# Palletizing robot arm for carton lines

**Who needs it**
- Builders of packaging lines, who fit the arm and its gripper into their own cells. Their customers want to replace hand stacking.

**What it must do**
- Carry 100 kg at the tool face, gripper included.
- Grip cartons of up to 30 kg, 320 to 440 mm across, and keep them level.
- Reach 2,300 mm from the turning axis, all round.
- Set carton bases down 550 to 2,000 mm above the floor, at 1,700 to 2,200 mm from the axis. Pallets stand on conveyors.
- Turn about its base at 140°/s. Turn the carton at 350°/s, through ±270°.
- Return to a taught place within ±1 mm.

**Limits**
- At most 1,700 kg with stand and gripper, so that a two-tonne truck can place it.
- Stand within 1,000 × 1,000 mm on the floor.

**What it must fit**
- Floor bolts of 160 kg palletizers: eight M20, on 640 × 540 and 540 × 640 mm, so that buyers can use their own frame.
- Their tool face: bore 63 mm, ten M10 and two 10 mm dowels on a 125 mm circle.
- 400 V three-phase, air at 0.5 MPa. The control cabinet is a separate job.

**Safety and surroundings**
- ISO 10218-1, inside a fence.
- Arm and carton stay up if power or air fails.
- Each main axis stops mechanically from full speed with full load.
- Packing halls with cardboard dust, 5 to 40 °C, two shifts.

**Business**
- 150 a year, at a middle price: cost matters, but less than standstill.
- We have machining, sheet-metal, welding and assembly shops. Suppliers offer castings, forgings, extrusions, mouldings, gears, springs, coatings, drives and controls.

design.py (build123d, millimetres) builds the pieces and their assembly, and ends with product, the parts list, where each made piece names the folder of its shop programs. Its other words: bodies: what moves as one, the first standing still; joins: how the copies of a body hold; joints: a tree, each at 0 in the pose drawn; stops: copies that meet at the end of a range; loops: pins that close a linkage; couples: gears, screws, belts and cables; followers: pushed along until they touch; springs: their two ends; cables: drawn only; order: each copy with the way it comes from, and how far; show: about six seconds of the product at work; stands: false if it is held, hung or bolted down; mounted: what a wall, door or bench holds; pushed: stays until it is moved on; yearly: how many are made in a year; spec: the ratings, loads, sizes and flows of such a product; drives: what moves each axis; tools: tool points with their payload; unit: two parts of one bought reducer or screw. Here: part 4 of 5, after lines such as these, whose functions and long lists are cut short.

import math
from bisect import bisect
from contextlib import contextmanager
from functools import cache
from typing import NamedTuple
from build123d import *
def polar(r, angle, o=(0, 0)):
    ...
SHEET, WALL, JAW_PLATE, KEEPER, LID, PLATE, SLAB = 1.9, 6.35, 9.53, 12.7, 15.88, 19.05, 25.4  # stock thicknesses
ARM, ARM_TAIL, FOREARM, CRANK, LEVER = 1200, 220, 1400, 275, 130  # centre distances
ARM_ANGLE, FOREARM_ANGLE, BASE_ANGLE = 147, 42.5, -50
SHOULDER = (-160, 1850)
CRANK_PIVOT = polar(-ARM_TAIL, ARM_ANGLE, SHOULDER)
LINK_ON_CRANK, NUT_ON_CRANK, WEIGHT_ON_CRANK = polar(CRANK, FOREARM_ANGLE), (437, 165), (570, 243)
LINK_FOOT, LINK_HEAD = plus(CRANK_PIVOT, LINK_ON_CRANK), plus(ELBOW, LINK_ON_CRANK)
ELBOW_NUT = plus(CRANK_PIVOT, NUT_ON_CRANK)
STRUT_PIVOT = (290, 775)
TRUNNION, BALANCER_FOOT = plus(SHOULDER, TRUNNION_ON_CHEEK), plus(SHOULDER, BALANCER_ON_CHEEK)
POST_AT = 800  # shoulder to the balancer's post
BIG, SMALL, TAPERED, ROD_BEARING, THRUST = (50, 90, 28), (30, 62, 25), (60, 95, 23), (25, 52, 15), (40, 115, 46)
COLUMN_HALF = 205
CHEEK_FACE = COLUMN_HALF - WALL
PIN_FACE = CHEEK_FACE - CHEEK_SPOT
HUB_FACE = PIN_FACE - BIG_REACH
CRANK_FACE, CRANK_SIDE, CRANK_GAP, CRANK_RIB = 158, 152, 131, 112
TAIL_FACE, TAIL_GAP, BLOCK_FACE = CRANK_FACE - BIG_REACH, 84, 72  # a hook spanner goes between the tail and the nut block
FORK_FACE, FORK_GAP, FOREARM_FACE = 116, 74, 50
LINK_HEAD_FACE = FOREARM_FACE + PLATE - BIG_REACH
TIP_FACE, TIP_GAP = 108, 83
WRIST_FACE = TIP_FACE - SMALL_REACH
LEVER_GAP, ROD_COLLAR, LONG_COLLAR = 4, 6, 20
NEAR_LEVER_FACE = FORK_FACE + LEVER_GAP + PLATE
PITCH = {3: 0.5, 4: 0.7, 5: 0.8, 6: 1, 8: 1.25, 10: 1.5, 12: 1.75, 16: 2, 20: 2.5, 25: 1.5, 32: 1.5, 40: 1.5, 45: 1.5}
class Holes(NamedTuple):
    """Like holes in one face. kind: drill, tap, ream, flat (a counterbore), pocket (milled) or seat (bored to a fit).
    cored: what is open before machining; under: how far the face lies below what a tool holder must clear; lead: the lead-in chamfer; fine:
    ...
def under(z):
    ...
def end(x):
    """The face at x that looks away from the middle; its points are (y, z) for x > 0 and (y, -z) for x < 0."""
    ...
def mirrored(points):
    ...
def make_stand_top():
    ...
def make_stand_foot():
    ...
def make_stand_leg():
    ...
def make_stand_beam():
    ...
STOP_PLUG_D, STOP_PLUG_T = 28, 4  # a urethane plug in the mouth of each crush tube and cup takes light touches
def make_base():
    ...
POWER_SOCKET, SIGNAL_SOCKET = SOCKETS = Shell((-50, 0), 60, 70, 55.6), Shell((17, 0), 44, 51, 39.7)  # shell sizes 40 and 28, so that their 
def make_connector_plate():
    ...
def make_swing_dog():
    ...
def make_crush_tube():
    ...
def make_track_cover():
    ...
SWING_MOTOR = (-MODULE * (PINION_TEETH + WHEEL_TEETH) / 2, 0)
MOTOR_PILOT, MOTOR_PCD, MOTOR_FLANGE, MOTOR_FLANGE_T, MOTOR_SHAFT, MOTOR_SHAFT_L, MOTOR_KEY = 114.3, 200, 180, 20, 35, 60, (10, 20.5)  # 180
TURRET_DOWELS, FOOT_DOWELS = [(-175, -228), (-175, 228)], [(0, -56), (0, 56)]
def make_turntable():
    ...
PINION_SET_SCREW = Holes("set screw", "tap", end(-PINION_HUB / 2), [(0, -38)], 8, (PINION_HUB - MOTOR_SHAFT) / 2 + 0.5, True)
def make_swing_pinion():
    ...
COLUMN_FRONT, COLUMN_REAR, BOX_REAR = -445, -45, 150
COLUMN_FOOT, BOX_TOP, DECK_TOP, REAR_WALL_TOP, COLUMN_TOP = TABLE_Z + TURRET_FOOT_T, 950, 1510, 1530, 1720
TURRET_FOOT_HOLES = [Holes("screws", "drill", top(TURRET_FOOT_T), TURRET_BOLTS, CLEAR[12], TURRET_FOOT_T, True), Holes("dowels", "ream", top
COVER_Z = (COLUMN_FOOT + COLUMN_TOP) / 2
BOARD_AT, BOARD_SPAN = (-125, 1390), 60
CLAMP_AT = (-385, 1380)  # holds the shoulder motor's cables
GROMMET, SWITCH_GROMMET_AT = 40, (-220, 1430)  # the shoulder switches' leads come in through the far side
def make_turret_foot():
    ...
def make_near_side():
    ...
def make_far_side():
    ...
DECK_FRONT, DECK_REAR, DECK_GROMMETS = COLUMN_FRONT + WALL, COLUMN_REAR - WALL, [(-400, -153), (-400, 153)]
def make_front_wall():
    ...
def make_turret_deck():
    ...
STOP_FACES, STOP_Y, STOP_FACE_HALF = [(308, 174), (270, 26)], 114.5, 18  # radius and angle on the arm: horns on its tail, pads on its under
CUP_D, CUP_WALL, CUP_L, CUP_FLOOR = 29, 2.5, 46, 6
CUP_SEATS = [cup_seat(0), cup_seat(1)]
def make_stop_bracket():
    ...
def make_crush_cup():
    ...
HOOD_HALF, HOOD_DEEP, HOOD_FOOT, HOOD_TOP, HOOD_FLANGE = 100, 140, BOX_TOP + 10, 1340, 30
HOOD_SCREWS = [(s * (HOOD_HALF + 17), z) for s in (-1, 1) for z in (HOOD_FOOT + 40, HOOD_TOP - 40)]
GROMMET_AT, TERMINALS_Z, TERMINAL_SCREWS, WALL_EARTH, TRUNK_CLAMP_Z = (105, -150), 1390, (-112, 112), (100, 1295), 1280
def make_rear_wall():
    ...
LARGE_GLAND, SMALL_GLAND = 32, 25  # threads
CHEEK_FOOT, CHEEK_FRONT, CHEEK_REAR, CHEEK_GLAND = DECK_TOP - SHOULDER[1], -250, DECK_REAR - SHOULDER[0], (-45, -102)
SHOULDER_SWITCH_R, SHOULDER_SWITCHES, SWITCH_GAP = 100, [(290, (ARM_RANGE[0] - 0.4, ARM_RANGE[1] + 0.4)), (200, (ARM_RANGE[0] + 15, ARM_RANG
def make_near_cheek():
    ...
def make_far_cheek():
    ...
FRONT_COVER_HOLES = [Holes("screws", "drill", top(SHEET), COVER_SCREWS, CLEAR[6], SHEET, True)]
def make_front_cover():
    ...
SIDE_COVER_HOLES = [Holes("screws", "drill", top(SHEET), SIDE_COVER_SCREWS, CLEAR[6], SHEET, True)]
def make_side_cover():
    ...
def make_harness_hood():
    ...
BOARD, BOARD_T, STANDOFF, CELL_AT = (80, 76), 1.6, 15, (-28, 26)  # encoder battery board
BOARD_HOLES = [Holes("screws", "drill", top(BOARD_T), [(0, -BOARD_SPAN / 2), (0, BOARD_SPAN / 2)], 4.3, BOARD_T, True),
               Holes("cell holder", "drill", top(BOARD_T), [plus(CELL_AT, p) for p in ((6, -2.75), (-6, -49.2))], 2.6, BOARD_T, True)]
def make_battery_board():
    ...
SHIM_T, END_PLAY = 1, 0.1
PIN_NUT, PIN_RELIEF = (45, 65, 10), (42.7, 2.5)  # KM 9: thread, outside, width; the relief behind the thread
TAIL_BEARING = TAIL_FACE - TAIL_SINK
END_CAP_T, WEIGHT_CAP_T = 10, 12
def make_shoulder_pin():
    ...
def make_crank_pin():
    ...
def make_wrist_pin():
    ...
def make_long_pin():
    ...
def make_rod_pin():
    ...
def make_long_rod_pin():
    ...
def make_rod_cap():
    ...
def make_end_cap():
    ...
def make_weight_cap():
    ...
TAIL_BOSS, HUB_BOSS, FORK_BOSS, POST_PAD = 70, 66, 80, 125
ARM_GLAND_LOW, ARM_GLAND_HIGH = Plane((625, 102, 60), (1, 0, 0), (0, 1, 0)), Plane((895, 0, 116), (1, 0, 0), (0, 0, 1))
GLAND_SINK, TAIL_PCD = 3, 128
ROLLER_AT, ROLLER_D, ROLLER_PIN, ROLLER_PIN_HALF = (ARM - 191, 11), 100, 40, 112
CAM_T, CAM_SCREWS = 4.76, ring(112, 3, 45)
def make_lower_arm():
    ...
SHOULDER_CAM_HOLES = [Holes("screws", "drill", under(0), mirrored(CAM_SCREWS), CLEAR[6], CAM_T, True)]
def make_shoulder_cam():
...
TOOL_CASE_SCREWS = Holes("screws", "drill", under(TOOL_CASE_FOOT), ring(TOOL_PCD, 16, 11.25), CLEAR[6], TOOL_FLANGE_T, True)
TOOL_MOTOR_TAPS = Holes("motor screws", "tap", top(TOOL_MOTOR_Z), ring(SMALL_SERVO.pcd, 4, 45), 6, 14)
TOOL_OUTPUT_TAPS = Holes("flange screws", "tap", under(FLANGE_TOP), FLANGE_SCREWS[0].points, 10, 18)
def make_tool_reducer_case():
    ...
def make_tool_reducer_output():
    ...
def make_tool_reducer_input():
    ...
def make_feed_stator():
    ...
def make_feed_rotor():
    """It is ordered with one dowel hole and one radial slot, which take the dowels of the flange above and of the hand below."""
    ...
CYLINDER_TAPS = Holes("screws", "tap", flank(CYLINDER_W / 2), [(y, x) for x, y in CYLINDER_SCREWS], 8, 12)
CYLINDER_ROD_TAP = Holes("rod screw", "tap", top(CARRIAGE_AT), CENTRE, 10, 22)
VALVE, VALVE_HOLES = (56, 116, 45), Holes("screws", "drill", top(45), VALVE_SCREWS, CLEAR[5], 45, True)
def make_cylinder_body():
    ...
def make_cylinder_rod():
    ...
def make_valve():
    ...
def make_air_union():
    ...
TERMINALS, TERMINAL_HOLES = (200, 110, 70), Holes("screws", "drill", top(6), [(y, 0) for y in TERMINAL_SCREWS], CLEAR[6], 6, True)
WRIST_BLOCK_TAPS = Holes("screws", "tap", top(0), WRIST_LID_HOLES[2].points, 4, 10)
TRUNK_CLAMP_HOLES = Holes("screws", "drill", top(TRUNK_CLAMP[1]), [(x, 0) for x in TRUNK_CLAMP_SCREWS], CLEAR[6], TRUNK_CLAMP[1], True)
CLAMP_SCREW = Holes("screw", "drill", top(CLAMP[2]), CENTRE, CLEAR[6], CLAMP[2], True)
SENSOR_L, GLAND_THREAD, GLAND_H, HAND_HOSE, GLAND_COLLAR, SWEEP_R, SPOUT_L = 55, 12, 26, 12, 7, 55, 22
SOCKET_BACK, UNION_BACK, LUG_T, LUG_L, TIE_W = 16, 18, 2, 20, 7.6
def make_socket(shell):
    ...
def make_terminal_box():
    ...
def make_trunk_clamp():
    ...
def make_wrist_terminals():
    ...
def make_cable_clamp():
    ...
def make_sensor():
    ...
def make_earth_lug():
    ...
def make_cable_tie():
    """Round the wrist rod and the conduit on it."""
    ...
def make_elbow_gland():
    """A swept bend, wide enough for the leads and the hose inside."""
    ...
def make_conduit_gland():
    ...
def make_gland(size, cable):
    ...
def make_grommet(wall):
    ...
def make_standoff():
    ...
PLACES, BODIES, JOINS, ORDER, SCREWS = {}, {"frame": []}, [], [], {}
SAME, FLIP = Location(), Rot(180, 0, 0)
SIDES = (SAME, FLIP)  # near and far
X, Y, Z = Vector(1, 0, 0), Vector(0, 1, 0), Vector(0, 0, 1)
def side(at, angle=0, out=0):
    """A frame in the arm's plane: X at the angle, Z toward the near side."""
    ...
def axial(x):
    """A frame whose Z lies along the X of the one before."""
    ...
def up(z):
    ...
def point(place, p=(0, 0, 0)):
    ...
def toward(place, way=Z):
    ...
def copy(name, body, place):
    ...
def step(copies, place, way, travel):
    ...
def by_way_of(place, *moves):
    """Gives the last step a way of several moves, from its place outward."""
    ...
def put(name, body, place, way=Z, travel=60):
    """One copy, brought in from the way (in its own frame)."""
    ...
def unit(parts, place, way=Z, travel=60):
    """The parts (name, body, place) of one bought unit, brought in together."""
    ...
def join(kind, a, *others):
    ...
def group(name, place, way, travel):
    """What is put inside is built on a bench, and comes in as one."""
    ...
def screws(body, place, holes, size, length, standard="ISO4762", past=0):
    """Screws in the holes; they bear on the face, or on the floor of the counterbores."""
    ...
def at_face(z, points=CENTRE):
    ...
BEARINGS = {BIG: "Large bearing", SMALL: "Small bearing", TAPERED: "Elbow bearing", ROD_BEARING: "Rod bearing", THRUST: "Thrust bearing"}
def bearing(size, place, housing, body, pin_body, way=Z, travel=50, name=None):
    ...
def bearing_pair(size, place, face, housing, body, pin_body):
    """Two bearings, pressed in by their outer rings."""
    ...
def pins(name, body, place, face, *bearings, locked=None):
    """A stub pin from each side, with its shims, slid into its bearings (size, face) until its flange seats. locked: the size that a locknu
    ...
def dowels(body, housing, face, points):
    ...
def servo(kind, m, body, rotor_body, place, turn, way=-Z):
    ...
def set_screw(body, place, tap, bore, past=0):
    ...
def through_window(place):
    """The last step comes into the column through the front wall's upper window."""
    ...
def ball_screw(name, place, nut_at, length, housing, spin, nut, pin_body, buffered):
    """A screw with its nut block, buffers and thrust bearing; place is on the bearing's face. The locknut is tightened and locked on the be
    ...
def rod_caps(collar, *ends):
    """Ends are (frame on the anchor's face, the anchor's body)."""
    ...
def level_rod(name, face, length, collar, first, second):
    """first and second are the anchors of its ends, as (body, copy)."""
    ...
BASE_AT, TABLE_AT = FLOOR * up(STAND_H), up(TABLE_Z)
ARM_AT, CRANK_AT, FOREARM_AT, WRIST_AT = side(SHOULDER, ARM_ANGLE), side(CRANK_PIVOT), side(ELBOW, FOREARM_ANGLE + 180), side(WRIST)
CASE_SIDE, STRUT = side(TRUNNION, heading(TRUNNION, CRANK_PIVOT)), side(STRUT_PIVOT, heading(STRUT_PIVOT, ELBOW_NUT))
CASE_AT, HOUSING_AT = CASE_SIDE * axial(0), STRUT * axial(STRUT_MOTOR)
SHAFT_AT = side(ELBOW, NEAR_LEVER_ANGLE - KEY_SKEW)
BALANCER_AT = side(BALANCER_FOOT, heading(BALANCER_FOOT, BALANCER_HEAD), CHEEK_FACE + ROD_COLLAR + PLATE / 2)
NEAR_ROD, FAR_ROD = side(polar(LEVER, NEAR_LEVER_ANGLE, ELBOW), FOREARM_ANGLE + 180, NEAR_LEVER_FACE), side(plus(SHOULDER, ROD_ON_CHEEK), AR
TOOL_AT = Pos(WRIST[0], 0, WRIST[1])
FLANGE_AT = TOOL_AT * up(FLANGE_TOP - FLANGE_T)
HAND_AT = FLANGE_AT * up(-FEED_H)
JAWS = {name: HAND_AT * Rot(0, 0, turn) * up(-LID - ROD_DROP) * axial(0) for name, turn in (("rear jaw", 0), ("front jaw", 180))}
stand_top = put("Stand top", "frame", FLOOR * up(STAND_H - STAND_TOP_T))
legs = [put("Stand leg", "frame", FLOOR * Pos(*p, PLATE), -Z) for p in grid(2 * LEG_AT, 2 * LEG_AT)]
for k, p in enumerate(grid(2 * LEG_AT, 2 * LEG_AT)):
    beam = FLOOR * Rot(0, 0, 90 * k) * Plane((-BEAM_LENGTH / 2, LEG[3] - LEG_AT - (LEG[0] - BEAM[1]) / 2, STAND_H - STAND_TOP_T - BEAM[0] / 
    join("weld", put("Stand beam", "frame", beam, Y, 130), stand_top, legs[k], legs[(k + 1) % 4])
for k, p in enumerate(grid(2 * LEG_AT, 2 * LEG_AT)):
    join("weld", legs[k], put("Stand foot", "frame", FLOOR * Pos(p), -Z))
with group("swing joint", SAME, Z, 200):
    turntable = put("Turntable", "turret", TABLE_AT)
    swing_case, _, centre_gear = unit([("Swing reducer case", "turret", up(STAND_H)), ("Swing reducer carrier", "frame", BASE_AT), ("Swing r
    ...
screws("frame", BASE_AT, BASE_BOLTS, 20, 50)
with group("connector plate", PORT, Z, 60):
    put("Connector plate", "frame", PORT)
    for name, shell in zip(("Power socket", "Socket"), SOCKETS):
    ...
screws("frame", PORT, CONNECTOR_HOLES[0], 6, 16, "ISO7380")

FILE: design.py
with group("swing motor", SAME, Z, 90):  # on liquid gasket
    swing_motor, SWING_MOTOR_AT = servo("Large motor", LARGE_SERVO, "turret", "swing rotor", TABLE_AT * Pos(SWING_MOTOR) * FLIP, 90)
    pinion = put("Swing pinion", "swing rotor", PINION_AT := TABLE_AT * Pos(*SWING_MOTOR, -MOTOR_SHAFT_L), -Z)
    set_screw("swing rotor", PINION_AT, PINION_SET_SCREW, MOTOR_SHAFT)
screws("turret", SWING_MOTOR_AT, LARGE_SERVO.holes(), 12, 35)

# ---- turret: MIG welded, stress-relieved and machined, then lowered over the swing motor onto its dowels
CHEEK_AT, REAR_WALL_AT = side(SHOULDER, 0, CHEEK_FACE - PLATE), up(BOX_TOP - WALL)
FRONT = Plane((COLUMN_FRONT, 0, COVER_Z), (0, -1, 0), (-1, 0, 0)).location
dowels("turret", turntable, TABLE_AT, TURRET_DOWELS)
with group("turret", SAME, Z, 380):
    turret_foot = put("Turret foot", "turret", up(COLUMN_FOOT) * FLIP)
    rear_wall = put("Rear wall", "turret", REAR_WALL_AT)
    deck = put("Turret deck", "turret", DECK_AT := up(DECK_TOP - PLATE), -X)
    walls, cheeks = [], []
    for hand, wall_at, cheek_at, out in (("Near", side((0, 0), 0, CHEEK_FACE), CHEEK_AT, 1), ("Far", side((0, 0), 0, -COLUMN_HALF), side(SHOULDER, 0, -CHEEK_FACE), -1)):
        with group(hand.lower() + " side", wall_at, Z * out, 120):
            walls.append(put(hand + " side", "turret", wall_at))
            cheeks.append(put(hand + " cheek", "turret", cheek_at, -Z * out))
            join("weld", walls[-1], cheeks[-1])
    join("weld", turret_foot, rear_wall, *walls)
    join("weld", rear_wall, *walls, *cheeks)
    join("weld", deck, rear_wall, *walls, *cheeks)
    join("weld", front_wall := put("Front wall", "turret", FRONT * up(-WALL)), turret_foot, deck, *walls)  # butt seams, bevelled and ground flush
    BRACKETS_AT = [side(SHOULDER, 0, s * STOP_Y - SLAB / 2) for s in (1, -1)]
    for place in BRACKETS_AT:
        join("weld", put("Stop bracket", "turret", place, Y, 300), deck, front_wall)
screws("turret", TABLE_AT, TURRET_FOOT_HOLES[0], 12, 45)
shoulder_plugs = []
for place in (bracket * seat.location for bracket in BRACKETS_AT for seat in CUP_SEATS):
    cup = put("Crush cup", "turret", place)
    screws("turret", place, at_face(CUP_FLOOR), 8, 20, past=CUP_L)
    shoulder_plugs.append(put("Stop plug", "turret", place * up(CUP_L), Z, 20))
    join("press", cup, shoulder_plugs[-1])
with group("board", BOARD_PLACE := side(BOARD_AT, 0, CHEEK_FACE - STANDOFF) * FLIP, Z, 30):
    put("Battery board", "turret", BOARD_PLACE)
    for p in BOARD_HOLES[0].points:
        put("Standoff", "turret", BOARD_PLACE * Pos(*p, -STANDOFF), -Z, 20)
    screws("turret", BOARD_PLACE, BOARD_HOLES[0], 4, 8)
through_window(BOARD_PLACE)
screws("turret", side(BOARD_AT, 0, COLUMN_HALF), at_face(0, BOARD_HOLES[0].points), 4, 12)
TERMINALS_AT = Plane((COLUMN_REAR - WALL, 0, TERMINALS_Z), (0, -1, 0), (-1, 0, 0)).location
put("Terminal box", "turret", TERMINALS_AT)
through_window(TERMINALS_AT)
screws("turret", TERMINALS_AT, TERMINAL_HOLES, 6, 12, "ISO7380")
put("Trunk clamp", "turret", HIGH_CLAMP_AT := TERMINALS_AT * Pos(0, TRUNK_CLAMP_Z - TERMINALS_Z))
through_window(HIGH_CLAMP_AT)
screws("turret", HIGH_CLAMP_AT, TRUNK_CLAMP_HOLES, 6, 55)
put("Earth lug", "turret", WALL_LUG := TERMINALS_AT * Pos(-WALL_EARTH[0], WALL_EARTH[1] - TERMINALS_Z) * Rot(0, 0, 45))
through_window(WALL_LUG)
screws("turret", WALL_LUG, at_face(LUG_T), 6, 8, "ISO7380")
through_window(WALL_LUG)
put("Cable clamp", "turret", CLAMP_PLACE := side(CLAMP_AT, 0, -CHEEK_FACE))
through_window(CLAMP_PLACE)
screws("turret", CLAMP_PLACE, CLAMP_SCREW, 6, 35)
through_window(CLAMP_PLACE)
put("Grommet", "turret", REAR_WALL_AT * Pos(GROMMET_AT), Z, 20)
put("Grommet", "turret", side(SWITCH_GROMMET_AT, 0, -COLUMN_HALF), -Z, 20)
for p in DECK_GROMMETS:
    put("Deck grommet", "turret", DECK_AT * Pos(p), Z, 30)
put("Gland", "turret", CHEEK_GLAND_AT := CHEEK_AT * Pos(*CHEEK_GLAND, PLATE))
put("Harness hood", "turret", axial(COLUMN_REAR + HOOD_DEEP - SHEET), Z, 60)
screws("turret", axial(COLUMN_REAR), at_face(SHEET, HOOD_SCREWS), 6, 8, "ISO7380")

dowels("turret", turntable, TABLE_AT * Pos(STRUT_PIVOT[0], 0), FOOT_DOWELS)
with group("strut foot", SAME, Z, 80):
    strut_foot = put("Strut foot", "turret", FOOT_AT := Pos(STRUT_PIVOT[0], 0, STRUT_PIVOT[1]))
    foot_rings = bearing_pair(SMALL, side(STRUT_PIVOT), FOOT_FACE, strut_foot, "turret", "strut")
screws("turret", FOOT_AT, FOOT_SCREWS, 12, 90)

# ---- lower arm with the shoulder drive and the crank
with group("lower arm", SAME, Z, 450):
    lower_arm = put("Lower arm", "lower arm", ARM_AT)
    shoulder_rings = bearing_pair(BIG, ARM_AT, HUB_FACE, lower_arm, "lower arm", "turret")
    tail_rings = bearing_pair(BIG, CRANK_AT, TAIL_BEARING, lower_arm, "lower arm", "crank")
    for s in SIDES:  # the locknuts lie behind the bearings until the pins come through them, and are then tightened on threadlocker
        join("snap", lower_arm, put("Circlip", "lower arm", CRANK_AT * s * up(TAIL_BEARING), Z, 20))
        put("Pin nut", "crank", CRANK_AT * s * up(TAIL_BEARING - BIG[2]), -Z, 20)
    put("Shoulder cam", "lower arm", CAM_AT := ARM_AT * up(-HUB_FACE - CAM_T), -Z)
    screws("lower arm", CAM_AT, SHOULDER_CAM_HOLES, 6, 16, "ISO7380")
    roller = put("Elbow buffer", "lower arm", ARM_AT * Pos(*ROLLER_AT, 2 - FORK_GAP), Y, 200)
    join("press", put("Buffer pin", "lower arm", ARM_AT * Pos(ROLLER_AT), Z, 240), lower_arm, roller)
    post = put("Balancer post", "lower arm", POST_PLACE := ARM_AT * Pos(POST_AT, 0, POST_PAD))
    screws("lower arm", POST_PLACE, POST_HOLES[0], 10, 25)
    ARM_GLANDS = [ARM_AT * face.location * up(-GLAND_SINK) for face in (ARM_GLAND_LOW, ARM_GLAND_HIGH)]
    for place in ARM_GLANDS:
        put("Gland", "lower arm", place)
    with group("shoulder drive", ARM_AT, Y, 300):
        belt_case = put("Belt case", "belt case", CASE_AT)
        trunnion_rings = bearing_pair(SMALL, CASE_SIDE, TRUNNION_FACE, belt_case, "belt case", "turret")
        shoulder_nut_rings, shoulder_screw, shoulder_nut = ball_screw(
            "Shoulder", CASE_AT * up(SHOULDER_BEARING), math.dist(TRUNNION, CRANK_PIVOT) - SHOULDER_BEARING, SHOULDER_SCREW_L, "belt case", "shoulder screw", "shoulder nut", "crank", False)
        large_pulley = put("Large pulley", "shoulder screw", CASE_AT * up(PULLEY_Z), -Z)
        set_screw("shoulder screw", CASE_AT * up(PULLEY_Z), PULLEY_TAPS[LARGE_TEETH], JOURNAL)
        belts = [put("Belt", "belt case", CASE_AT * up(PULLEY_Z + z), -Z, 70) for z in BELTS_AT[::-1]]
        with group("shoulder motor", CASE_AT, -Z, 90):
            put("Motor plate", "belt case", MOTOR_PLATE_AT := CASE_AT * up(CASE_FRONT) * FLIP)
            shoulder_motor, SHOULDER_MOTOR_AT = servo("Large motor", LARGE_SERVO, "belt case", "shoulder rotor", CASE_AT * Pos(BELT_CENTRES, 0, CASE_FRONT - LID), 180)
            screws("belt case", SHOULDER_MOTOR_AT, LARGE_SERVO.holes(), 12, 35)
            small_pulley = put("Small pulley", "shoulder rotor", CASE_AT * Pos(BELT_CENTRES, 0, PULLEY_Z))
            set_screw("shoulder rotor", CASE_AT * Pos(BELT_CENTRES, 0, PULLEY_Z), PULLEY_TAPS[SMALL_TEETH], MOTOR_SHAFT)
        # the pulley enters the wide part of the belts' loops, in sight through the window, and the plate slides up into them
        by_way_of(CASE_AT, -45 * X, -90 * Z)
        step([copy("Washer", "belt case", MOTOR_PLATE_AT * Pos(*p, LID)) for p in LID_SCREWS], MOTOR_PLATE_AT, Z, 20)
        screws("belt case", MOTOR_PLATE_AT * up(WASHER_T), MOTOR_PLATE_SCREWS, 8, 30)
        put("Jack block", "belt case", MOTOR_PLATE_AT)
        screws("belt case", MOTOR_PLATE_AT, JACK_HOLES[0], 8, 30)
        screws("belt case", MOTOR_PLATE_AT, JACK_HOLES[1]._replace(plane=end(JACK_TIP - 30)), 8, 30)
        put("Belt cover", "belt case", CASE_AT * up(CASE_BACK))
        screws("belt case", CASE_AT * up(CASE_BACK), BELT_COVER_HOLES, 6, 8, "ISO7380")
        join("press", belt_case, put("Blind plug", "belt case", CASE_AT * GAUGE_HOLE.plane.location * Pos(GAUGE_HOLE.points[0]), Z, 20))
    put("Crank", "crank", CRANK_AT, X, 260)
    pins("Crank pin", "crank", CRANK_AT, CRANK_FACE, tail_rings, shoulder_nut_rings, locked=BIG)
pins("Shoulder pin", "turret", side(SHOULDER), PIN_FACE, shoulder_rings)
pins("White pin", "turret", side(TRUNNION), PIN_FACE, trunnion_rings)
SHOULDER_SWITCHES_AT = [side(polar(SHOULDER_SWITCH_R, a, SHOULDER), 0, -CHEEK_FACE) * FLIP for a, _ in SHOULDER_SWITCHES]
SWITCH_TAIL = HUB_FACE + CAM_T + SWITCH_GAP + SENSOR_L - CHEEK_FACE
for place in SHOULDER_SWITCHES_AT:
    put("Proximity switch", "turret", place * up(SWITCH_TAIL) * FLIP, -Z)
    put("Sensor nut", "turret", place)

# ---- elbow drive, lowered through the crank onto its foot
with group("elbow drive", STRUT, X, 1600):
    screw_housing = put("Screw housing", "strut", HOUSING_AT)
    elbow_nut_rings, elbow_screw, elbow_nut = ball_screw(
        "Elbow", HOUSING_AT * up(STRUT_BEARING), math.dist(STRUT_PIVOT, ELBOW_NUT) - STRUT_MOTOR - STRUT_BEARING, ELBOW_SCREW_L, "strut", "elbow rotor", "elbow nut", "crank", True)
    with group("elbow motor", HOUSING_AT, -Z, 130):
        elbow_motor, ELBOW_MOTOR_AT = servo("Long motor", LONG_SERVO, "strut", "elbow rotor", HOUSING_AT, -90)
        put("Coupling", "elbow rotor", HOUSING_AT)
        set_screw("elbow rotor", HOUSING_AT, COUPLING_TAPS[0], MOTOR_SHAFT)
    screws("strut", ELBOW_MOTOR_AT, LONG_SERVO.holes(), 12, 35)
    set_screw("elbow rotor", HOUSING_AT, COUPLING_TAPS[1], JOURNAL, past=30)
    for s in SIDES:
        dowels("strut", screw_housing, STRUT * s * up(HOUSING_HALF), STRUT_LEG_DOWELS)
        put("Strut leg", "strut", STRUT * s * up(HOUSING_HALF))
        screws("strut", STRUT * s * up(HOUSING_HALF), STRUT_LEG_SCREWS, 10, 25)
    put("Screw guard", "strut", GUARD_AT := HOUSING_AT * Plane((HOUSING_BACK, 0, 0), -Y, -X).location)
    screws("strut", GUARD_AT, at_face(GUARD_T, GUARD_SCREWS), 6, 12, "ISO7380")
pins("Wrist pin", "strut", STRUT, HOUSING_HALF + PLATE, foot_rings)
pins("Long pin", "crank", CRANK_AT * Pos(NUT_ON_CRANK), CRANK_FACE, elbow_nut_rings)
for out, s in zip((1, -1), SIDES):
    centre = CRANK_AT * Pos(WEIGHT_ON_CRANK)
    join("press", "Crank-1", put("Dowel 12x30", "crank", centre * Pos(WEIGHT_DOWEL) * s * up(CRANK_FACE - 14)))
    put("Counterweight", "crank", centre * up(out * (CRANK_FACE + WEIGHT_T / 2)), Z * out)
    put("Weight cap", "crank", centre * s * up(CRANK_FACE + WEIGHT_T))
    screws("crank", centre * s * up(CRANK_FACE + WEIGHT_T), at_face(WEIGHT_CAP_T), 20, 70)

# ---- forearm, elbow shaft and upper link
with group("forearm", ARM_AT, X, 260):
    forearm = put("Forearm", "forearm", FOREARM_AT)
    bearing(TAPERED, FOREARM_AT * FLIP * up(CENTRE_HALF), forearm, "forearm", "level")
    put("Centre spacer", "level", FOREARM_AT, Z, 90)
    bearing(TAPERED, FOREARM_AT * up(CENTRE_HALF), forearm, "forearm", "level")
    for s in SIDES:
        dowels("forearm", forearm, FOREARM_AT * s * up(FOREARM_FACE), TAIL_DOWELS)
        put("Tail plate", "forearm", FOREARM_AT * s * up(FOREARM_FACE))
        screws("forearm", FOREARM_AT * s * up(FOREARM_FACE), TAIL_SCREWS, 12, 25)
elbow_shaft, levers = put("Elbow shaft", "level", SHAFT_AT, Z, 360), []
for hand, face, reach in (("Near", SHAFT_AT, NEAR_LEVER_FACE), ("Far", SHAFT_AT * Rot(0, 0, -90) * FLIP, CHEEK_FACE)):
    put("Inner spacer", "level", face * up(FOREARM_FACE), Z, 170)
    bearing(TAPERED, face * up(FORK_FACE - TAPERED[2]), lower_arm, "lower arm", "level", Z, 120)
    put(hand + " spacer", "level", face * up(FORK_FACE), Z, 100)
    put("Key", "level", face * up(reach - 0.5 - KEY_L), X, 20)
    levers.append(put("Level lever", "level", face * up(reach - PLATE)))
    put("End cap", "level", face * up(reach))
    screws("level", face * up(reach), at_face(END_CAP_T), 12, 30)
    screws("level", face * up(reach - PLATE), LEVER_SCREWS, 10, 60)
    join("clamp", levers[-1], elbow_shaft)
LINK_AT = side(LINK_FOOT, ARM_ANGLE)
with group("upper link", LINK_AT, -Y, 330):
    link_tube = put("Link tube", "upper link", LINK_AT * axial(LINK_TUBE_FROM))
    join("weld", link_tube, link_head := put("Link head eye", "upper link", LINK_AT * Pos(LINK, 0), X))  # MIG fillets
    foot_eyes = []
    for s in SIDES:
        fork = put("Link fork", "upper link", LINK_AT * s * up(LINK_HALF))
        foot_eyes.append(put("Link foot eye", "upper link", LINK_AT * s))
        join("weld", fork, link_tube, foot_eyes[-1])
    for s, e in zip(SIDES, foot_eyes):
        bearing(SMALL, LINK_AT * s * up(BLOCK_FACE - SMALL[2]), e, "upper link", "crank")
    link_head_rings = bearing_pair(BIG, LINK_AT * Pos(LINK, 0), LINK_HEAD_FACE, link_head, "upper link", "forearm")
pins("Long pin", "crank", CRANK_AT * Pos(LINK_ON_CRANK), CRANK_FACE, (SMALL, BLOCK_FACE))
pins("Shoulder pin", "forearm", FOREARM_AT * Pos(-CRANK, 0), FOREARM_FACE + PLATE, link_head_rings)
level_rod("Arm rod", FAR_ROD, ARM, LONG_COLLAR, ("turret", cheeks[1]), ("level", levers[1]))

BALANCER_ENDS = [BALANCER_AT * up(-ROD_COLLAR - PLATE / 2), BALANCER_AT * Pos(BALANCER, 0, -ROD_COLLAR - PLATE / 2) * Rot(0, 0, 180)]
for face, body, anchor in zip(BALANCER_ENDS, ("turret", "lower arm"), (cheeks[0], post)):
    join("press", anchor, put("Rod pin", body, face, Z, 20))
with group("balancer", BALANCER_AT, Z, 150):
    gland_plate = put("Gland plate", "spring cans", GLAND_PLATE_AT := BALANCER_AT * axial(SPRING_SEAT + CAN_SINK - LID))
    springs = []
    for p in CANS:
        join("press", gland_plate, put("Rod bush", "spring cans", GLAND_PLATE_AT * Pos(p), -Z, 20))
        put("Spring can", "spring cans", BALANCER_AT * axial(SPRING_SEAT) * Pos(p))
        for name in ("Balancer spring", "Inner spring"):
            springs.append((put(name, "spring cans", BALANCER_AT * axial(SPRING_SEAT) * Pos(p), Z, CAN_L + 10), p))
        put("Spring rod", "spring rods", BALANCER_AT * axial(YOKE_TO) * Pos(p), Z, 600)
        for name in ("Guide ring", "Spring piston"):
            put(name, "spring rods", BALANCER_AT * axial(PISTON_AT) * Pos(p), Z, 130)
    screws("spring rods", BALANCER_AT * axial(PISTON_AT), at_face(PISTON_FLOOR, CANS), 10, 30, past=PISTON_T)
    yoke = put("Balancer yoke", "spring rods", BALANCER_AT * up(-PLATE / 2), -X)
    screws("spring rods", BALANCER_AT * up(-PLATE / 2), YOKE_SCREWS, 10, 55)
    with group("balancer head", BALANCER_AT, X, 60):
        head_plate = put("Head plate", "spring cans", HEAD_AT := BALANCER_AT * axial(BALANCER - EYE_NECK) * Rot(0, 180, 0))
        join("weld", head_plate, head_eye := put("Rod eye", "spring cans", BALANCER_ENDS[1] * up(ROD_COLLAR), -X, 30))
        step([copy("Nut M12", "spring cans", HEAD_AT * Pos(p) * FLIP) for p in CANS], HEAD_AT, -Z, 20)
        screws("spring cans", HEAD_AT * FLIP, at_face(40 - LID + CAN_SINK, CANS), 12, 40)
    for p in TIES:
        put("Tie rod", "spring cans", HEAD_AT * Pos(*p, TIE_ROD_L - 14), -Z, TIE_ROD_L)
        put("Nut M10", "spring cans", HEAD_AT * Pos(p) * FLIP, Z, 20)
        put("Nut M10", "spring cans", GLAND_PLATE_AT * Pos(p) * FLIP, Z, 20)
    for face, housing, body, anchor in zip(BALANCER_ENDS, (yoke, head_eye), ("spring rods", "spring cans"), ("turret", "lower arm")):
        bearing(ROD_BEARING, face * up(ROD_COLLAR), housing, body, anchor, -Z, name="Balancer bearing")
rod_caps(ROD_COLLAR, *zip(BALANCER_ENDS, ("turret", "lower arm")))

# ---- wrist
with group("wrist", FOREARM_AT, X, 320):
    wrist = put("Wrist housing", "wrist", WRIST_AT)
    wrist_rings = bearing_pair(SMALL, WRIST_AT, WRIST_FACE, wrist, "wrist", "forearm")
    with group("tool drive", SAME, -Z, 320):
        _, tool_output, tool_input = unit([("Tool reducer case", "wrist", TOOL_AT), ("Tool reducer output", "hand", TOOL_AT), ("Tool reducer input", "tool rotor", TOOL_AT)], SAME)
        tool_motor, TOOL_MOTOR_AT = servo("Small motor", SMALL_SERVO, "wrist", "tool rotor", TOOL_AT * up(TOOL_MOTOR_Z) * FLIP, 90)
        screws("wrist", TOOL_MOTOR_AT, SMALL_SERVO.holes(), 6, 20)
    screws("wrist", TOOL_AT, TOOL_CASE_SCREWS, 6, 35)
    flange = put("Tool flange", "hand", FLANGE_AT, -Z)
    screws("hand", FLANGE_AT, FLANGE_SCREWS, 10, 25)
    join("press", wrist, put("Dowel 6x35", "wrist", TOOL_AT * Pos(TORQUE_PIN_AT, 0, SKIRT_SPOT_FACE + SKIRT_PIN_DEEP - 35), -Z))
    with group("wrist lid", SAME, Z, 100):
        put("Wrist lid", "wrist", LID_AT := TOOL_AT * Pos(TOWER_X, 0, TOWER_TOP))
        put("Wrist terminals", "wrist", LID_AT, -Z)
        screws("wrist", LID_AT, WRIST_LID_HOLES[2], 4, 12)
    screws("wrist", LID_AT, WRIST_LID_HOLES[0], 6, 12, "ISO7380")
    put("Wrist cover", "wrist", WRIST_AT * up(-WRIST_SIDE - SHEET), -Z)
    screws("wrist", WRIST_AT, Holes("screws", "drill", under(-WRIST_SIDE - SHEET), mirrored(WRIST_COVER_SCREWS), 0, 0), 6, 8, "ISO7380")
    screws("wrist", WRIST_AT, at_face(WRIST_SIDE, BRACKET_SCREWS), 6, 8, "ISO7380")
    put("Elbow gland", "wrist", LID_GLAND_AT := LID_AT * Pos(*WRIST_LID_HOLES[1].points[0], WRIST_LID_T) * Rot(0, 0, -90))
    put("Hose gland", "wrist", HOSE_GLAND_AT := TOOL_AT * Pos(WRIST_FRONT + 2, 0, HOSE_GLAND_Z) * Rot(0, -90, 0))
pins("Wrist pin", "forearm", FOREARM_AT * Pos(FOREARM, 0), TIP_FACE, wrist_rings)
level_rod("Wrist rod", NEAR_ROD, FOREARM, ROD_COLLAR, ("level", levers[0]), ("wrist", wrist))
ROD_TOP, TIES_AT = ROD_COLLAR + PLATE / 2, (200, 550, 900)
for x in TIES_AT:
    join("tie", "Wrist rod-1", tie := copy("Cable tie", "wrist rod", NEAR_ROD * up(ROD_TOP) * axial(x - TIE_W / 2)))
    ORDER.append({"put": [tie], "in_place": "tied"})

# ---- hand
FRAME_AT = HAND_AT * up(-LID)
for p in FLANGE_DOWELS:
    join("press", flange, put("Dowel 10x20", "hand", FLANGE_AT * Pos(*p, -12), -Z))
with group("hand", SAME, -Z, 80):
    hand_frame = put("Hand frame", "hand", FRAME_AT)
    cylinders = {jaw: unit([("Cylinder body", "hand", place * Pos(CYLINDER_AT, 0)), ("Cylinder rod", jaw, place * Pos(CYLINDER_AT, 0))], place, -Y) for jaw, place in JAWS.items()}
    screws("hand", FRAME_AT, FRAME_TO_CYLINDERS, 8, 25)
    for k, p in enumerate(RAILS):
        blocks = [("Rail block", jaw, place * Pos(*RAILS[k - n], CARRIAGE_AT + CARRIAGE / 2)) for n, (jaw, place) in enumerate(JAWS.items())]
        unit([("Rail", "hand", JAWS["rear jaw"] * Pos(p)), *blocks], SAME, -Z)
    screws("hand", FRAME_AT, FRAME_TO_RAILS, 6, 25)
    for jaw, place in JAWS.items():
        put("Jaw carriage", jaw, carriage_at := place * up(CARRIAGE_AT), -Y, 80)
        screws(jaw, carriage_at, EAR_SCREWS, 6, 35)
        screws(jaw, carriage_at, ROD_SCREW, 10, 50)
        jaw_plate = put("Jaw plate", jaw, carriage_at * up(JAW_SEAT), Z, 40)
        screws(jaw, carriage_at * up(JAW_SEAT), JAW_HOLES, 10, 25)
        join("glue", jaw_plate, put("Jaw pad", jaw, carriage_at * up(JAW_SEAT - PAD_T), -Z))
        put("End bar", "hand", place * up(HAND[0] / 2 - BAR_T))
    screws("hand", FRAME_AT, FRAME_TO_BARS, 8, 30)
    put("Valve", "hand", VALVE_PLACE := HAND_AT * Pos(VALVE_AT))
    screws("hand", VALVE_PLACE, VALVE_HOLES, 5, 55)
    put("Carton sensor", "hand", HAND_AT * Pos(*SENSOR_AT, 4) * FLIP)
    put("Sensor nut", "hand", FRAME_AT * Pos(SENSOR_AT) * FLIP)
    for p in FLANGE_DOWELS:
        join("press", hand_frame, put("Dowel 10x20", "hand", HAND_AT * Pos(*p, -10)))
    unit([("Feed-through stator", "wrist", FLANGE_AT), ("Feed-through rotor", "hand", FLANGE_AT)], SAME)
screws("hand", FRAME_AT, FRAME_TO_FLANGE, 10, 70)

# ---- covers
put("Front cover", "turret", FRONT)
screws("turret", FRONT, FRONT_COVER_HOLES, 6, 8, "ISO7380")
put("Side cover", "turret", SIDE_COVER_PLACE := side((0, 0), 0, COLUMN_HALF))
screws("turret", SIDE_COVER_PLACE, SIDE_COVER_HOLES, 6, 8, "ISO7380")


def copies(name, piece):
    return [place * piece for place in PLACES[name]]


if __name__ == "__main__":
    assembly = Compound(children=[
        *copies("Stand top", make_stand_top()),  # Stand top
        *copies("Stand leg", make_stand_leg()),  # Stand leg
        *copies("Stand beam", make_stand_beam()),  # Stand beam
        *copies("Stand foot", make_stand_foot()),  # Stand foot
        *copies("Turntable", make_turntable()),  # Turntable
        *copies("Swing reducer case", make_swing_case()),  # Swing reducer case
        *copies("Swing reducer carrier", make_swing_carrier()),  # Swing reducer carrier
        *copies("Swing reducer gear", make_centre_gear()),  # Swing reducer gear
        *copies("Screw M16x50", make_cap_screw(16, 50)),  # Screw M16x50
        *copies("Screw M10x12", make_cap_screw(10, 12)),  # Screw M10x12
        *copies("Base", make_base()),  # Base
        *copies("Proximity switch", make_sensor()),  # Proximity switch
        *copies("Sensor nut", make_nut(12)),  # Sensor nut
        *copies("Swing dog", make_swing_dog()),  # Swing dog
        *copies("Crush tube", make_crush_tube()),  # Crush tube
        *copies("Stop plug", make_stop_plug()),  # Stop plug
        *copies("Screw M6x40", make_cap_screw(6, 40)),  # Screw M6x40
        *copies("Track cover", make_track_cover()),  # Track cover
        *copies("Trunk clamp", make_trunk_clamp()),  # Trunk clamp
        *copies("Screw M6x55", make_cap_screw(6, 55)),  # Screw M6x55
        *copies("Screw M16x40", make_cap_screw(16, 40)),  # Screw M16x40
        *copies("Swing seal", make_swing_seal()),  # Swing seal
        *copies("Grease nipple", make_grease_nipple()),  # Grease nipple
        *copies("Button screw M6x8", make_button_screw(6, 8)),  # Button screw M6x8
        *copies("Screw M20x50", make_cap_screw(20, 50)),  # Screw M20x50
        *copies("Connector plate", make_connector_plate()),  # Connector plate
        *copies("Power socket", make_socket(POWER_SOCKET)),  # Power socket
        *copies("Screw M4x10", make_cap_screw(4, 10)),  # Screw M4x10
        *copies("Socket", make_socket(SIGNAL_SOCKET)),  # Socket
        *copies("Air union", make_air_union()),  # Air union
        *copies("Union nut", make_nut(20)),  # Union nut
        *copies("Earth lug", make_earth_lug()),  # Earth lug
        *copies("Button screw M6x16", make_button_screw(6, 16)),  # Button screw M6x16
        *copies("Large motor stator", make_stator(LARGE_SERVO)),  # Large motor stator
        *copies("Large motor rotor", make_rotor(LARGE_SERVO)),  # Large motor rotor
        *copies("Large motor brake", make_brake(LARGE_SERVO)),  # Large motor brake
        *copies("Large motor encoder", make_encoder(LARGE_SERVO)),  # Large motor encoder
        *copies("Swing pinion", make_swing_pinion()),  # Swing pinion
        *copies("Set screw", make_set_screw()),  # Set screw
        *copies("Screw M12x35", make_cap_screw(12, 35)),  # Screw M12x35
        *copies("Turret foot", make_turret_foot()),  # Turret foot
        *copies("Rear wall", make_rear_wall()),  # Rear wall
        *copies("Near side", make_near_side()),  # Near side
        *copies("Near cheek", make_near_cheek()),  # Near cheek
        *copies("Far side", make_far_side()),  # Far side
        *copies("Far cheek", make_far_cheek()),  # Far cheek
        *copies("Turret deck", make_turret_deck()),  # Turret deck
        *copies("Front wall", make_front_wall()),  # Front wall
        *copies("Stop bracket", make_stop_bracket()),  # Stop bracket
        *copies("Crush cup", make_crush_cup()),  # Crush cup
        *copies("Screw M12x45", make_cap_screw(12, 45)),  # Screw M12x45
        *copies("Screw M12x40", make_cap_screw(12, 40)),  # Screw M12x40
        *copies("Terminal box", make_terminal_box()),  # Terminal box
        *copies("Button screw M6x12", make_button_screw(6, 12)),  # Button screw M6x12
        *copies("Standoff", make_standoff()),  # Standoff
        *copies("Screw M4x12", make_cap_screw(4, 12)),  # Screw M4x12
        *copies("Battery board", make_battery_board()),  # Battery board
        *copies("Screw M4x8", make_cap_screw(4, 8)),  # Screw M4x8
        *copies("Cable clamp", make_cable_clamp()),  # Cable clamp
        *copies("Screw M6x35", make_cap_screw(6, 35)),  # Screw M6x35
        *copies("Grommet", make_grommet(WALL)),  # Grommet
        *copies("Deck grommet", make_grommet(PLATE)),  # Deck grommet
        *copies("Gland", make_conduit_gland()),  # Gland
        *copies("Harness hood", make_harness_hood()),  # Harness hood
        *copies("Strut foot", make_strut_foot()),  # Strut foot
        *copies("Small bearing outer", make_outer_ring(SMALL)),  # Small bearing outer
        *copies("Small bearing inner", make_inner_ring(SMALL)),  # Small bearing inner
        *copies("Screw M12x90", make_cap_screw(12, 90)),  # Screw M12x90
        *copies("Lower arm", make_lower_arm()),  # Lower arm
        *copies("Large bearing outer", make_outer_ring(BIG)),  # Large bearing outer
        *copies("Large bearing inner", make_inner_ring(BIG)),  # Large bearing inner
        *copies("Large shim", make_shim(BIG)),  # Large shim
        *copies("Small shim", make_shim(SMALL)),  # Small shim
        *copies("Circlip", make_circlip()),  # Circlip
        *copies("Pin nut", make_pin_nut()),  # Pin nut
        *copies("Shoulder cam", make_shoulder_cam()),  # Shoulder cam
        *copies("Elbow buffer", make_buffer(*BUFFERS["Elbow buffer"])),  # Elbow buffer
        *copies("Buffer pin", make_buffer_pin()),  # Buffer pin
        *copies("Balancer post", make_balancer_post()),  # Balancer post
        *copies("Screw M10x25", make_cap_screw(10, 25)),  # Screw M10x25
        *copies("Belt case", make_belt_case()),  # Belt case
        *copies("Nut block", make_nut_block()),  # Nut block
        *copies("Shoulder screw", make_screw_shaft(SHOULDER_SCREW_L)),  # Shoulder screw
        *copies("Shoulder nut", make_ball_nut()),  # Shoulder nut
        *copies("Screw M10x35", make_cap_screw(10, 35)),  # Screw M10x35
        *copies("Screw buffer", make_screw_buffer()),  # Screw buffer
        *copies("Screw cap", make_screw_cap()),  # Screw cap
        *copies("Screw M16x30", make_cap_screw(16, 30)),  # Screw M16x30
        *copies("Thrust collar", make_thrust_collar()),  # Thrust collar
        *copies("Thrust bearing outer", make_outer_ring(THRUST)),  # Thrust bearing outer
        *copies("Thrust bearing inner", make_inner_ring(THRUST)),  # Thrust bearing inner
        *copies("Locknut", make_locknut()),  # Locknut
        *copies("Screw M8x60", make_cap_screw(8, 60)),  # Screw M8x60
        *copies("Large pulley", make_pulley(LARGE_TEETH)),  # Large pulley
        *copies("Belt", make_belt()),  # Belt
        *copies("Motor plate", make_motor_plate()),  # Motor plate
        *copies("Small pulley", make_pulley(SMALL_TEETH)),  # Small pulley
        *copies("Washer", make_washer()),  # Washer
        *copies("Screw M8x30", make_cap_screw(8, 30)),  # Screw M8x30
        *copies("Jack block", make_jack_block()),  # Jack block
        *copies("Belt cover", make_belt_cover()),  # Belt cover
        *copies("Blind plug", make_blind_plug()),  # Blind plug
        *copies("Crank", make_crank()),  # Crank
        *copies("Crank pin", make_crank_pin()),  # Crank pin
        *copies("Shoulder pin", make_shoulder_pin()),  # Shoulder pin
        *copies("White pin", make_wrist_pin()),  # White pin
        *copies("Screw M8x20", make_cap_screw(8, 20)),  # Screw M8x20
        *copies("Screw housing", make_screw_housing()),  # Screw housing
        *copies("Elbow screw", make_screw_shaft(ELBOW_SCREW_L)),  # Elbow screw
        *copies("Elbow nut", make_ball_nut()),  # Elbow nut
        *copies("Long motor stator", make_stator(LONG_SERVO)),  # Long motor stator
        *copies("Long motor rotor", make_rotor(LONG_SERVO)),  # Long motor rotor
        *copies("Long motor brake", make_brake(LONG_SERVO)),  # Long motor brake
        *copies("Long motor encoder", make_encoder(LONG_SERVO)),  # Long motor encoder
        *copies("Coupling", make_coupling()),  # Coupling
        *copies("Dowel 12x30", make_dowel(12, 30)),  # Dowel 12x30
        *copies("Strut leg", make_strut_leg()),  # Strut leg
        *copies("Screw guard", make_screw_guard()),  # Screw guard
        *copies("Wrist pin", make_wrist_pin()),  # Wrist pin
        *copies("Long pin", make_long_pin()),  # Long pin
        *copies("Counterweight", make_counterweight()),  # Counterweight
        *copies("Weight cap", make_weight_cap()),  # Weight cap
        *copies("Screw M20x70", make_cap_screw(20, 70)),  # Screw M20x70
        *copies("Forearm", make_forearm()),  # Forearm
        *copies("Elbow bearing outer", make_outer_ring(TAPERED)),  # Elbow bearing outer
        *copies("Elbow bearing inner", make_inner_ring(TAPERED)),  # Elbow bearing inner
        *copies("Centre spacer", make_centre_spacer()),  # Centre spacer
        *copies("Tail plate", make_tail_plate()),  # Tail plate
        *copies("Screw M12x25", make_cap_screw(12, 25)),  # Screw M12x25
        *copies("Elbow shaft", make_elbow_shaft()),  # Elbow shaft
        *copies("Inner spacer", make_inner_spacer()),  # Inner spacer
        *copies("Near spacer", make_near_spacer()),  # Near spacer
        *copies("Key", make_key()),  # Key
        *copies("Level lever", make_level_lever()),  # Level lever
        *copies("End cap", make_end_cap()),  # End cap
        *copies("Screw M12x30", make_cap_screw(12, 30)),  # Screw M12x30
        *copies("Screw M10x60", make_cap_screw(10, 60)),  # Screw M10x60
        *copies("Far spacer", make_far_spacer()),  # Far spacer
        *copies("Link tube", make_link_tube()),  # Link tube
        *copies("Link head eye", make_link_head_eye()),  # Link head eye
        *copies("Link fork", make_link_fork()),  # Link fork
        *copies("Link foot eye", make_link_foot_eye()),  # Link foot eye
        *copies("Long rod pin", make_long_rod_pin()),  # Long rod pin
        *copies("Arm rod", make_arm_rod()),  # Arm rod
        *copies("Rod eye", make_rod_eye()),  # Rod eye
        *copies("Rod bearing outer", make_outer_ring(ROD_BEARING)),  # Rod bearing outer
        *copies("Rod bearing inner", make_inner_ring(ROD_BEARING)),  # Rod bearing inner
        *copies("Rod cap", make_rod_cap()),  # Rod cap
        *copies("Screw M12x65", make_cap_screw(12, 65)),  # Screw M12x65
        *copies("Rod pin", make_rod_pin()),  # Rod pin
        *copies("Gland plate", make_gland_plate()),  # Gland plate
        *copies("Rod bush", make_rod_bush()),  # Rod bush
        *copies("Spring can", make_spring_can()),  # Spring can
        *copies("Balancer spring", make_balancer_spring()),  # Balancer spring
        *copies("Inner spring", make_inner_spring()),  # Inner spring
        *copies("Spring rod", make_spring_rod()),  # Spring rod
        *copies("Guide ring", make_guide_ring()),  # Guide ring
        *copies("Spring piston", make_spring_piston()),  # Spring piston
        *copies("Screw M10x30", make_cap_screw(10, 30)),  # Screw M10x30
        *copies("Balancer yoke", make_balancer_yoke()),  # Balancer yoke
        *copies("Screw M10x55", make_cap_screw(10, 55)),  # Screw M10x55
        *copies("Head plate", make_head_plate()),  # Head plate
        *copies("Nut M12", make_nut(12)),  # Nut M12
        *copies("Tie rod", make_tie_rod()),  # Tie rod
        *copies("Nut M10", make_nylon_nut()),  # Nut M10
        *copies("Balancer bearing outer", make_outer_ring(ROD_BEARING)),  # Balancer bearing outer
        *copies("Balancer bearing inner", make_inner_ring(ROD_BEARING)),  # Balancer bearing inner
        *copies("Screw M12x50", make_cap_screw(12, 50)),  # Screw M12x50
        *copies("Wrist housing", make_wrist_housing()),  # Wrist housing
        *copies("Tool reducer case", make_tool_reducer_case()),  # Tool reducer case
        *copies("Tool reducer output", make_tool_reducer_output()),  # Tool reducer output
        *copies("Tool reducer input", make_tool_reducer_input()),  # Tool reducer input
        *copies("Small motor stator", make_stator(SMALL_SERVO)),  # Small motor stator
        *copies("Small motor rotor", make_rotor(SMALL_SERVO)),  # Small motor rotor
        *copies("Small motor brake", make_brake(SMALL_SERVO)),  # Small motor brake
        *copies("Small motor encoder", make_encoder(SMALL_SERVO)),  # Small motor encoder
        *copies("Screw M6x20", make_cap_screw(6, 20)),  # Screw M6x20
        *copies("Tool flange", make_tool_flange()),  # Tool flange
        *copies("Dowel 6x35", make_dowel(6, 35)),  # Dowel 6x35
        *copies("Wrist lid", make_wrist_lid()),  # Wrist lid
        *copies("Wrist terminals", make_wrist_terminals()),  # Wrist terminals
        *copies("Wrist cover", make_wrist_cover()),  # Wrist cover
        *copies("Elbow gland", make_elbow_gland()),  # Elbow gland
        *copies("Hose gland", make_gland(SMALL_GLAND, HAND_HOSE)),  # Hose gland
        *copies("Wrist rod", make_wrist_rod()),  # Wrist rod
        *copies("Cable tie", make_cable_tie()),  # Cable tie
        *copies("Dowel 10x20", make_dowel(10, 20)),  # Dowel 10x20
        *copies("Hand frame", make_hand_frame()),  # Hand frame
        *copies("Cylinder body", make_cylinder_body()),  # Cylinder body
        *copies("Cylinder rod", make_cylinder_rod()),  # Cylinder rod
        *copies("Screw M8x25", make_cap_screw(8, 25)),  # Screw M8x25
        *copies("Rail", make_rail()),  # Rail
        *copies("Rail block", make_rail_block()),  # Rail block
        *copies("Screw M6x25", make_cap_screw(6, 25)),  # Screw M6x25
        *copies("Jaw carriage", make_jaw_carriage()),  # Jaw carriage
        *copies("Screw M10x50", make_cap_screw(10, 50)),  # Screw M10x50
        *copies("Jaw plate", make_jaw_plate()),  # Jaw plate
        *copies("Jaw pad", make_jaw_pad()),  # Jaw pad
        *copies("End bar", make_end_bar()),  # End bar
        *copies("Valve", make_valve()),  # Valve
        *copies("Screw M5x55", make_cap_screw(5, 55)),  # Screw M5x55
        *copies("Carton sensor", make_sensor()),  # Carton sensor
        *copies("Feed-through stator", make_feed_stator()),  # Feed-through stator
        *copies("Feed-through rotor", make_feed_rotor()),  # Feed-through rotor
        *copies("Screw M10x70", make_cap_screw(10, 70)),  # Screw M10x70
        *copies("Front cover", make_front_cover()),  # Front cover
        *copies("Side cover", make_side_cover()),  # Side cover
    ])

# ================================================================ the product
WHITE, BLACK, DARK = "#f1f1ec paint", "#1b191f paint", "#24222a paint"
STEEL, C45, ALLOY, ALUMINIUM, IRON, DUCTILE = "mild steel S235", "steel C45", "alloy steel 42CrMo4", "aluminium 6061-T6", "cast iron", "ductile iron"
MADE = {
    (STEEL, DARK): ["Stand top", "Stand foot", "Stand leg", "Stand beam", "Wrist lid"],
    (IRON, WHITE): ["Base", "Turntable", "Counterweight", "Screw housing"],
    (DUCTILE, WHITE): ["Lower arm", "Crank", "Forearm", "Wrist housing", "Belt case"],
    (STEEL, WHITE): ["Connector plate", "Turret foot", "Near side", "Far side", "Front wall", "Rear wall", "Turret deck", "Stop bracket", "Near cheek", "Far cheek", "Front cover", "Side cover",
                     "Harness hood", "Tail plate", "Link tube", "Link head eye",
                     "Link fork", "Link foot eye", "Jack block", "Belt cover", "Wrist cover", "Far spacer", "Rod eye", "Arm rod", "Wrist rod", "Strut leg", "Strut foot", "Screw guard", "Motor plate", "Spring can", "Head plate", "Gland plate", "Balancer yoke"],
    (C45, WHITE): ["Balancer post", "Level lever", "Nut block", "White pin", "Screw cap"],
    (ALLOY, WHITE): ["Long pin", "Buffer pin"],
    (C45, BLACK): ["Shoulder pin", "Wrist pin"],
    (ALLOY, BLACK): ["Crank pin"],
    (STEEL, "blackened steel"): ["Crush tube", "Crush cup", "Track cover", "Shoulder cam"],
    (C45, "blackened steel"): ["Rod pin", "Long rod pin", "Rod cap", "Thrust collar", "Swing dog", "End cap", "Weight cap", "Centre spacer", "Inner spacer", "Near spacer", "Tool flange", "Spring rod", "Spring piston"],
    (ALLOY, "steel"): ["Elbow shaft"],
    ("case-hardening steel 16MnCr5", "steel"): ["Swing pinion"],
    ("spring steel", "blackened steel"): ["Balancer spring", "Inner spring"],
    (ALUMINIUM, "black anodised aluminium"): ["Hand frame", "End bar", "Jaw plate"],
    (ALUMINIUM, "anodised aluminium"): ["Jaw carriage"],
    ("acetal (POM)", "dark grey plastic"): ["Guide ring"],
    ("rubber NR", "black rubber"): ["Jaw pad"],
    ("FR4", "green plastic"): ["Battery board"],
    (STEEL, "zinc steel"): ["Screw buffer"],
}
FOLDERS = {"White pin": "wrist_pin"}


def thread(male, d, a, b, pitch=None):
    return {"male": male, "d": d, "pitch": pitch or PITCH[d], "from": [round(v, 3) for v in a], "to": [round(v, 3) for v in b]}


def tapped(*features):
    return [thread(False, h.d, p, p - h.plane.z_dir * h.depth, h.pitch()) for h in features for p in h.spots()]


def bought(name, grams, finish="steel", material="steel", threads=(), **words):
    return {"bought": name, "finish": finish, "material": material, "grams": grams, **({"threads": list(threads)} if threads else {}), **words}


def motor_parts(kind, name, grams):
    return {f"{kind} {part}": bought(name, g, "steel" if part == "rotor" else BLACK) for part, g in zip(("stator", "rotor", "brake", "encoder"), grams)}


def screw_parts(kind, lead, length):
    name = f"ball screw {SCREW_D} x {lead} x {length}, flanged nut with wipers, ends machined"
    return {kind + " screw": bought(name, round(14.6 * length + 900, -2), "blackened steel", threads=[thread(True, 40, (0, 0, SCREW_SEAT), (0, 0, -THRUST[2] + 1)), *tapped(tip_tap(length))]),
            kind + " nut": bought(name, 2900)}


SWING_REDUCER, TOOL_REDUCER = "hollow cycloidal reducer size 320, 35.61:1, 3136 N m, main bearings for 20 kN m, with centre gear", "cycloidal reducer size 42, 81:1, 412 N m, with motor flange"
CYLINDER, FEED = "air cylinder 63 x 100, double acting, cushioned, with position sensor 24 V", "rotary feed-through for a 125 tool flange, 1 air way and 10 slip rings 24 V 2 A"
PROFILE_RAIL = "linear guide, profile rail 25 x 630 tapped from behind, with two blocks"
BOUGHT = {
    **{name: {"bought": standard} for name, standard in SCREWS.items()},

    "Set screw": {"bought": "ISO4026 M8x10"}, "Nut M10": {"bought": "ISO7040 M10"}, "Sensor nut": {"bought": "ISO4035 M12x1"}, "Union nut": {"bought": "ISO4035 M20x1.5"}, "Tie rod": {"bought": f"ROD M10x{TIE_ROD_L}"},
    "Dowel 12x30": {"bought": "ISO2338 12x30"}, "Dowel 10x20": {"bought": "ISO2338 10x20"}, "Dowel 6x35": {"bought": "ISO2338 6x35"}, "Nut M12": {"bought": "ISO4035 M12"},
    "Key": bought("parallel key DIN 6885 B 18 x 11 x 18", 28),
    "Washer": bought("hardened washer DIN 6340 8.4 x 23 x 4", 11),
    "Blind plug": bought(f"blind plug for a {GAUGE_D} mm hole", 5, "white plastic", "rubber EPDM"),
    "Stop plug": bought(f"push-in urethane bumper {STOP_PLUG_D} x {STOP_PLUG_T} for a 24 mm hole, 90 Shore A", 8, "#ebe6d4 plastic", "TPU"),
    **{piece: bought(f"shim rings DIN 988 {size[0]} x {d}, a pack of {SHIM_T} mm", round(0.006 * (d ** 2 - size[0] ** 2))) for size, (piece, d) in SHIMS.items()},
    **{piece: bought(f"urethane buffer sleeve {outer} x {inner} x {length}, 90 Shore A", round(0.00094 * (outer ** 2 - inner ** 2) * length), "#ebe6d4 plastic", "TPU") for piece, (outer, inner, length) in BUFFERS.items()},
    "Grease nipple": bought("grease nipple DIN 71412 A M6 x 1", 3, threads=[thread(True, 6, (0, 0, -5.5), (0, 0, 0))]),
    "Rod bearing outer": {"bought": "BEARING 6205"}, "Rod bearing inner": {"bought": "BEARING 6205"},
    **{f"{piece} {part}": bought(name, g) for piece, name, grams in (
        (BEARINGS[BIG], "spherical roller bearing BS2-2210 50 x 90 x 28, sealed, clearance C3", (300, 400)), (BEARINGS[SMALL], "spherical roller bearing BS2-2206 30 x 62 x 25, sealed, clearance C3", (150, 190)),
        (BEARINGS[TAPERED], "tapered roller bearing 32012 60 x 95 x 23, greased, with Nilos sealing ring", (250, 350)), ("Balancer bearing", "cylindrical roller bearing NUP 205 25 x 52 x 15, greased, with sealing rings", (90, 50)),
        (BEARINGS[THRUST], "axial angular contact ball bearing ZKLF 40 x 115 x 46, with gap seals, 3100 rpm", (1650, 550))) for part, g in zip(("outer", "inner"), grams)},
    "Swing reducer case": bought(SWING_REDUCER, 27000), "Swing reducer carrier": bought(SWING_REDUCER, 47000, threads=tapped(CARRIER_TAPS, OUTLET_TAP)), "Swing reducer gear": bought(SWING_REDUCER, 6000),
    "Swing seal": bought("shaft seal 75 x 95 x 10", 45, "black rubber", "rubber NBR"),
    **motor_parts("Large motor", "servo motor 400 V 5.5 kW, 35 N m up to 1500 rpm, 4000 rpm at most, with shaft seal, brake 24 V, absolute encoder and thermal protector", (16000, 8000, 5000, 700)),
    **motor_parts("Long motor", "servo motor 400 V 7.5 kW, 48 N m up to 1500 rpm, 3000 rpm at most, with shaft seal, brake 24 V, absolute encoder and thermal protector", (20000, 10500, 5000, 700)),
    **motor_parts("Small motor", "servo motor 400 V 750 W 2.4 N m 5000 rpm, with shaft seal, brake 24 V, absolute encoder and thermal protector", (1700, 800, 700, 150)),
    **screw_parts("Shoulder", SHOULDER_LEAD, SHOULDER_SCREW_L), **screw_parts("Elbow", ELBOW_LEAD, ELBOW_SCREW_L),
    "Locknut": bought("precision locknut M40 x 1.5", 230, "blackened steel", threads=[thread(False, 40, (0, 0, 0), (0, 0, LOCKNUT_L))]),
    "Pin nut": bought("locknut KM 9, DIN 981, M45 x 1.5", 120, threads=[thread(False, PIN_NUT[0], (0, 0, -PIN_NUT[2]), (0, 0, 0))]),
    "Circlip": bought("circlip for bores DIN 472 90 x 3", 39, "blackened steel", "spring steel"),
    "Coupling": bought("disc coupling 80, bores 35 and 30, keyed", 1500, "aluminium", "aluminium", tapped(*COUPLING_TAPS)),
    "Small pulley": bought("toothed pulley 26-8M-50", 850, threads=tapped(PULLEY_TAPS[SMALL_TEETH])), "Large pulley": bought("toothed pulley 56-8M-50", 5400, threads=tapped(PULLEY_TAPS[LARGE_TEETH])),
    "Belt": bought("toothed belt 776-8MGT-20", 90, "black rubber", "rubber CR"),
    "Tool reducer case": bought(TOOL_REDUCER, 4600, BLACK, threads=tapped(TOOL_MOTOR_TAPS)), "Tool reducer output": bought(TOOL_REDUCER, 3000, threads=tapped(TOOL_OUTPUT_TAPS)), "Tool reducer input": bought(TOOL_REDUCER, 400),
    "Rod bush": bought("plain bush 19.05 x 25 x 12", 20, "bronze", "sintered bronze"),
    "Rail": bought(PROFILE_RAIL, 2100, threads=tapped(RAIL_TAPS)), "Rail block": bought(PROFILE_RAIL, 510, threads=tapped(RUNNER_TAPS)),
    "Cylinder body": bought(CYLINDER, 2000, "aluminium", "aluminium", tapped(CYLINDER_TAPS)), "Cylinder rod": bought(CYLINDER, 560, "chrome", threads=tapped(CYLINDER_ROD_TAP)),
    "Valve": bought("block of two solenoid valves 5/3 24 V 2 W, closed centre, with holding checks, a 0.3 MPa regulator and sensor terminals", 780, "dark grey plastic", "aluminium"),
    "Feed-through stator": bought(FEED, 1500, "black anodised aluminium", "aluminium"), "Feed-through rotor": bought(FEED, 1700, "black anodised aluminium", "aluminium"),
    "Air union": bought("bulkhead union 3/8 inch for 10 mm hose", 60, "brass", "brass", [thread(True, 20, (0, 0, -UNION_BACK), (0, 0, 0), 1.5)]),
    "Power socket": bought("round flange socket, shell 40, keyed, 500 V 80 A", 380, "aluminium", "aluminium"), "Socket": bought("round flange socket, shell 28, keyed, 60 V 5 A, for signals", 150, "aluminium", "aluminium"),
    "Terminal box": bought("terminal box 500 V 80 A with keyed plugs, earth rail and air bulkhead", 1500, "grey plastic", "PC V0"), "Trunk clamp": bought("split cable clamp 28 + 14 + 10", 80, "black plastic", "PP"),
    "Wrist terminals": bought("terminal block 500 V 10 A with keyed plugs and air bulkhead", 120, "grey plastic", "PC V0", tapped(WRIST_BLOCK_TAPS)), "Cable clamp": bought("twin cable clamp 15 + 8", 25, "black plastic", "PP"),
    **{piece: bought(name, 30, "stainless steel", "stainless steel", [thread(True, 12, (0, 0, 0), (0, 0, SENSOR_L), 1)])
       for piece, name in (("Proximity switch", "proximity switch M12 x 1, 24 V, range 4 mm"), ("Carton sensor", "photoelectric sensor M12 x 1, 24 V, range 200 mm"))},
    **{piece: bought(name, 25, "black plastic", "PA6", [thread(True, size, (0, 0, -GLAND_THREAD), (0, 0, 0))])
       for piece, size, name in (("Gland", LARGE_GLAND, "conduit gland M32 x 1.5 for NW 23"), ("Elbow gland", LARGE_GLAND, "conduit gland M32 x 1.5 for NW 23, swept 90 degrees"),
                                 ("Hose gland", SMALL_GLAND, "cable gland M25 x 1.5 for 12 mm"))},
    "Earth lug": bought("earth lug 6 mm2 for M6", 4, "brass", "copper"), "Cable tie": bought("cable tie 7.6 x 300", 3, "black plastic", "PA6"),
    "Grommet": bought("grommet 32 x 40", 8, "black rubber", "rubber EPDM"), "Deck grommet": bought("grommet 32 x 40 for 19 mm plate", 15, "black rubber", "rubber EPDM"),
    "Standoff": bought("hexagon spacer M4 x 15", 4, "brass", "brass", [thread(False, 4, (0, 0, 0), (0, 0, STANDOFF))]),
}


def hinge(name, on, moves, place, **words):
    return {"name": name, "type": "hinge", "on": on, "moves": moves, "at": point(place), "axis": toward(place), **words}


def slide(name, on, moves, place, **words):
    return {**hinge(name, on, moves, place, **words), "type": "slide"}
